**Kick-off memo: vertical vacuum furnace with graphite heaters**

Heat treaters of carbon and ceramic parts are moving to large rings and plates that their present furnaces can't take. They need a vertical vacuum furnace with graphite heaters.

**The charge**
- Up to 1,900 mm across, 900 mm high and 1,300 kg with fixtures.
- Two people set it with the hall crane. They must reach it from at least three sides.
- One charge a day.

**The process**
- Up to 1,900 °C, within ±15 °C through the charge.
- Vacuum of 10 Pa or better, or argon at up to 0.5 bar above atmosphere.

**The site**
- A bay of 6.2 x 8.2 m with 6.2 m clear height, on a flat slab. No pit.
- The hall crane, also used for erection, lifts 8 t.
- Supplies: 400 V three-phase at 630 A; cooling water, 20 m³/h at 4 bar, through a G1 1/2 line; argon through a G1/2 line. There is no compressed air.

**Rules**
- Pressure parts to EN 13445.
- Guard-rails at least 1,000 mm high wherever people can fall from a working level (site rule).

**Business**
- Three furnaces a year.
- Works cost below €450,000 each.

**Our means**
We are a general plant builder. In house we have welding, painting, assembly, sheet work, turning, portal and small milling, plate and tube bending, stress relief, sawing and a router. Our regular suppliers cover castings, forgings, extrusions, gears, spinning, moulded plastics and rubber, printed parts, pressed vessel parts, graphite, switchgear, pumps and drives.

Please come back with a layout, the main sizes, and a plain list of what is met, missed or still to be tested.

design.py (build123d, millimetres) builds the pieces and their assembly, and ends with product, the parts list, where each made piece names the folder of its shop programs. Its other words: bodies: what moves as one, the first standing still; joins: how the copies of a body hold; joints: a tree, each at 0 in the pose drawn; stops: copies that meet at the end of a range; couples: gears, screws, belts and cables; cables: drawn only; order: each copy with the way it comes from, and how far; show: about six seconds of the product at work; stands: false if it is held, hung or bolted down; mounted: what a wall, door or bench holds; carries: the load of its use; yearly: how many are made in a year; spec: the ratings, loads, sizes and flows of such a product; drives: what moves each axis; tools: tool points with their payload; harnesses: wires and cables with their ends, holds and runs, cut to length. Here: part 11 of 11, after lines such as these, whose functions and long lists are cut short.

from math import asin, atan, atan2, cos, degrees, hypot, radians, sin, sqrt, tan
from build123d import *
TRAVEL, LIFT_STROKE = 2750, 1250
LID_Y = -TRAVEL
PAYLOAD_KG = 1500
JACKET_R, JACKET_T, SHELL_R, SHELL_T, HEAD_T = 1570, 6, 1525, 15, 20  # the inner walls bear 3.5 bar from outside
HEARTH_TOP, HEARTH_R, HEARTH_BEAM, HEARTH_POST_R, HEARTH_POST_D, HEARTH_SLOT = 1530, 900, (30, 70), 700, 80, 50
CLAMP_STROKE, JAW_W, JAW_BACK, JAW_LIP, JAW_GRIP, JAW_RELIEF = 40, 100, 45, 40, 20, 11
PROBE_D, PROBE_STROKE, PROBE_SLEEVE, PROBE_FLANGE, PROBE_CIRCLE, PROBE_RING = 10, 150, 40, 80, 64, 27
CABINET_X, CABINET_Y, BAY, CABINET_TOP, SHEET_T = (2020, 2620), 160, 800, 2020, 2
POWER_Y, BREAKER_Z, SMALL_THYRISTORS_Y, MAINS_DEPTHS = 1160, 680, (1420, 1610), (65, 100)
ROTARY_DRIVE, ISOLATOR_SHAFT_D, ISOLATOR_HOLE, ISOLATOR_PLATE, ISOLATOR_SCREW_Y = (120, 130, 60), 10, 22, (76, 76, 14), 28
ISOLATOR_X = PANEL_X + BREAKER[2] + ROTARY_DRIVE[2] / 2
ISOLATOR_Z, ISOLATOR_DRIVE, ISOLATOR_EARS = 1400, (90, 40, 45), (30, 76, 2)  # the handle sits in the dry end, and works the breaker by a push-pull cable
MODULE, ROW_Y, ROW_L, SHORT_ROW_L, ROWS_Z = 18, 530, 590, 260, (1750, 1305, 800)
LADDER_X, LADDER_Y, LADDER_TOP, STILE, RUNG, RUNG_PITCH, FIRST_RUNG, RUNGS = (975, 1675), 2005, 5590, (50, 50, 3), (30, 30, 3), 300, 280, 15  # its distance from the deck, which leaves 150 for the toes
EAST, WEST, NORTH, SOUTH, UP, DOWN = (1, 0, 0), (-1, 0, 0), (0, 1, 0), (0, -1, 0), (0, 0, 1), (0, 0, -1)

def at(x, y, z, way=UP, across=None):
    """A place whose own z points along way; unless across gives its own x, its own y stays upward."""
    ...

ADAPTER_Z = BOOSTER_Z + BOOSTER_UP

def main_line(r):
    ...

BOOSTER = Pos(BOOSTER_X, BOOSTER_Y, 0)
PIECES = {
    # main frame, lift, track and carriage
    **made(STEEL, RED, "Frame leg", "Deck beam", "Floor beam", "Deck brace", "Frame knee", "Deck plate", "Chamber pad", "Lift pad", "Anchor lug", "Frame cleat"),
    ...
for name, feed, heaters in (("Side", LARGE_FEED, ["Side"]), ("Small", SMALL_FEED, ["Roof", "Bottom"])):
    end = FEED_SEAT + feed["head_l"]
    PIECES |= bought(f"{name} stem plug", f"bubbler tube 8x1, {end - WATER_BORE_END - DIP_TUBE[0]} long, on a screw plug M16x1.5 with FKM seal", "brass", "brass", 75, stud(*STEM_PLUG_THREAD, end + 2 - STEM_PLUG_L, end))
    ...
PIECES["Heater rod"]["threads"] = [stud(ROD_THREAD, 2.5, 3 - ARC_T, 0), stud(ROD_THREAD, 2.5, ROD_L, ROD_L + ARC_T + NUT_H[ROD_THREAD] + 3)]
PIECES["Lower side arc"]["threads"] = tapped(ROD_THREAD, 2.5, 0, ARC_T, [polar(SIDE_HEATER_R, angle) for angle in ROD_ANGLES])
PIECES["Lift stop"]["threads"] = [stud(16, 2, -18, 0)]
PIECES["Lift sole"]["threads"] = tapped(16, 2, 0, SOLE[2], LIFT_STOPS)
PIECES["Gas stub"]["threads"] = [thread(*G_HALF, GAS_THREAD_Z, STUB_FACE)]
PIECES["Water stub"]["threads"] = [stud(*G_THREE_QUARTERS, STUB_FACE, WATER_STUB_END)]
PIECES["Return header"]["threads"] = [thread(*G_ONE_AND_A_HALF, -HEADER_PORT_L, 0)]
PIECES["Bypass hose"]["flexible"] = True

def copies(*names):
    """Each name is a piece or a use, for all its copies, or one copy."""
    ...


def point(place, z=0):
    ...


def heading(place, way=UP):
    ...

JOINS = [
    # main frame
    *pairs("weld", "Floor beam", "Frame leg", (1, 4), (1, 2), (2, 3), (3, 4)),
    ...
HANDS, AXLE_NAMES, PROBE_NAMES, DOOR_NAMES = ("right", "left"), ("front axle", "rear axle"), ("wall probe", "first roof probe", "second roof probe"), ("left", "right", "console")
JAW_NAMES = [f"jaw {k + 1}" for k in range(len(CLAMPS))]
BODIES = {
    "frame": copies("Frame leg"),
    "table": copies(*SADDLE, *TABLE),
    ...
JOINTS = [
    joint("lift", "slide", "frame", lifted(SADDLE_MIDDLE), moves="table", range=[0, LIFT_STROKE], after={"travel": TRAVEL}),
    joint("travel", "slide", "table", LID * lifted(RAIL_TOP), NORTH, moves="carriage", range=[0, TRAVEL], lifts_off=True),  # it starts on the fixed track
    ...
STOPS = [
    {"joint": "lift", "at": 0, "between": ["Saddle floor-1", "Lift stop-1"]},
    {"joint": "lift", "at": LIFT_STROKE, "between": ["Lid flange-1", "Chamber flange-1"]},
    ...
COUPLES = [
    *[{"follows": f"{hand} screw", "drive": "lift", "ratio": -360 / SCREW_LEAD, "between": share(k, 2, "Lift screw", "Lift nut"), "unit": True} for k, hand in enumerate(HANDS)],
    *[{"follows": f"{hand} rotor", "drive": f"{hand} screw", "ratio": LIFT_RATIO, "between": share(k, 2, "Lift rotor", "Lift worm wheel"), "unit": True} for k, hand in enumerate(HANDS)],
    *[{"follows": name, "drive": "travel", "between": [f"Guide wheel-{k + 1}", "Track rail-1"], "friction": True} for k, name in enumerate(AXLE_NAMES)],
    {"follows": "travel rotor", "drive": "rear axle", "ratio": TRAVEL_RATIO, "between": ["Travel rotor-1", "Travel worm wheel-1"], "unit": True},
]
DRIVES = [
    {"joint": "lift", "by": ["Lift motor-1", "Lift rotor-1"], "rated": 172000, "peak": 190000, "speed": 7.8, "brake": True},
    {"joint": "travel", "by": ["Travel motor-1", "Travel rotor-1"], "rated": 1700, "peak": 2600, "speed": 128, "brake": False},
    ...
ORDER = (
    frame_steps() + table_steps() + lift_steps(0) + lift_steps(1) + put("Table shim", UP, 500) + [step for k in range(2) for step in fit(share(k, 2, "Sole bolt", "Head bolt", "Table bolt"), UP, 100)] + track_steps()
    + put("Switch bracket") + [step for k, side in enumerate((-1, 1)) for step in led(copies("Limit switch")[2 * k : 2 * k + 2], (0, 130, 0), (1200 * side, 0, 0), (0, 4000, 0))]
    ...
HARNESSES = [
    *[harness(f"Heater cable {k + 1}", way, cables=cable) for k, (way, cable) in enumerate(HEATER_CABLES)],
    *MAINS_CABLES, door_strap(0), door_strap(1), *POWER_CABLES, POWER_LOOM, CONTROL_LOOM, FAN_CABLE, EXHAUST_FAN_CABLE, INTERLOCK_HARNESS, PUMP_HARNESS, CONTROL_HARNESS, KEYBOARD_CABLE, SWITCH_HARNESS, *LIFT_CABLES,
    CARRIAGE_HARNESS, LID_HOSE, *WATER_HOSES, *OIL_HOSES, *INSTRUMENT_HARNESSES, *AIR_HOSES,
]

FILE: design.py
# The isolator's push-pull cable passes in front of the control plate to the breaker's drive
ISOLATOR_CABLE = [
    at(ISOLATOR_X, CABINET_Y + 30, ISOLATOR_Z - ISOLATOR_DRIVE[1] / 2, DOWN), at(ISOLATOR_X + 70, ROW_Y, 900, (0, 2, -1)), at(ISOLATOR_X, POWER_Y - ROTARY_DRIVE[0] / 2, BREAKER_Z, NORTH),
]

product = {
    "name": "Vertical vacuum furnace with graphite heaters",
    "yearly": 3,
    "pieces": PIECES,
    "bodies": BODIES,
    "joins": JOINS,
    "joints": JOINTS,
    "stops": STOPS,
    "couples": COUPLES,
    "drives": DRIVES,
    "tools": [{"on": "Hearth beam-1", "at": [0, LID_Y, HEARTH_TOP], "payload_kg": PAYLOAD_KG}],
    "order": ORDER,
    "harnesses": HARNESSES,
    "cables": [{"d": 10, "finish": "black plastic", "through": [["frame", point(place), heading(place)] for place in ISOLATOR_CABLE]}],
    "show": [
        {"move": {"travel": TRAVEL}, "seconds": 2},
        {"move": {"lift": LIFT_STROKE}, "seconds": 2},
        {"move": {"main valve": 90}, "seconds": 0.5},
        {"move": {name: CLAMP_STROKE for name in JAW_NAMES}, "seconds": 0.5},
        {"move": {name: PROBE_STROKE for name in PROBE_NAMES}, "seconds": 1},
    ],
    "stands": False,
    "mounted": copies("Anchor lug", "Track foot", "Stand foot", "Rack foot", "Cabinet skid", "Console plinth", "Water floor rail", "Side sill", "Stair newel", "Ladder foot", "Compressor"),  # console, newels and compressor only stand on the floor
    "carries": [{"on": copies("Hearth beam"), "newtons": round(9.81 * PAYLOAD_KG)}, {"on": copies("Platform deck"), "newtons": 3000}, {"on": copies("Walkway floor"), "newtons": 1500}],
    "spec": {
        "grams": 19000000,
        "size": [5470, 7395, LADDER_TOP],
        "volts": 400,
        "watts": 380000,
        "mates": [["Argon valve-1", "G1/2 port"], ["Water stub-1", "G3/4 male"], ["Water reducer-1", "G1 1/2 port"], ["Console top-1", "22 hole"]],
        "work": [
            {"drive": "lift", "by": "motor", "out": "lift", "travel": LIFT_STROKE, "newtons": 68000, "rated": 172000},  # the load, and the 53 kN on the seal that free the jaws without vacuum; table, carriage, lid and water weigh 53 kN more
            {"drive": "travel", "by": "motor", "out": "travel", "travel": TRAVEL, "newtons": 600, "rated": 1700},
        ],
        "loads": [{"in": "Chamber shell-1", "bar": 0.7}, {"in": "Supply header-1", "bar": 2.5}, {"in": "Compressor-1", "bar": 6}],
        "hot": dict.fromkeys(copies("Heater rod-1", "Heater strip-1", "Heater sector-1"), 2100),
        "flows": [{"of": "argon", "bar": 0.65, "in": point(main_line(SHELL_R + 20)), "out": point(BOOSTER, ADAPTER_Z), "open": {"main valve": 90}, "shut": {"main valve": 0}, "bore": 50}],
    },
}
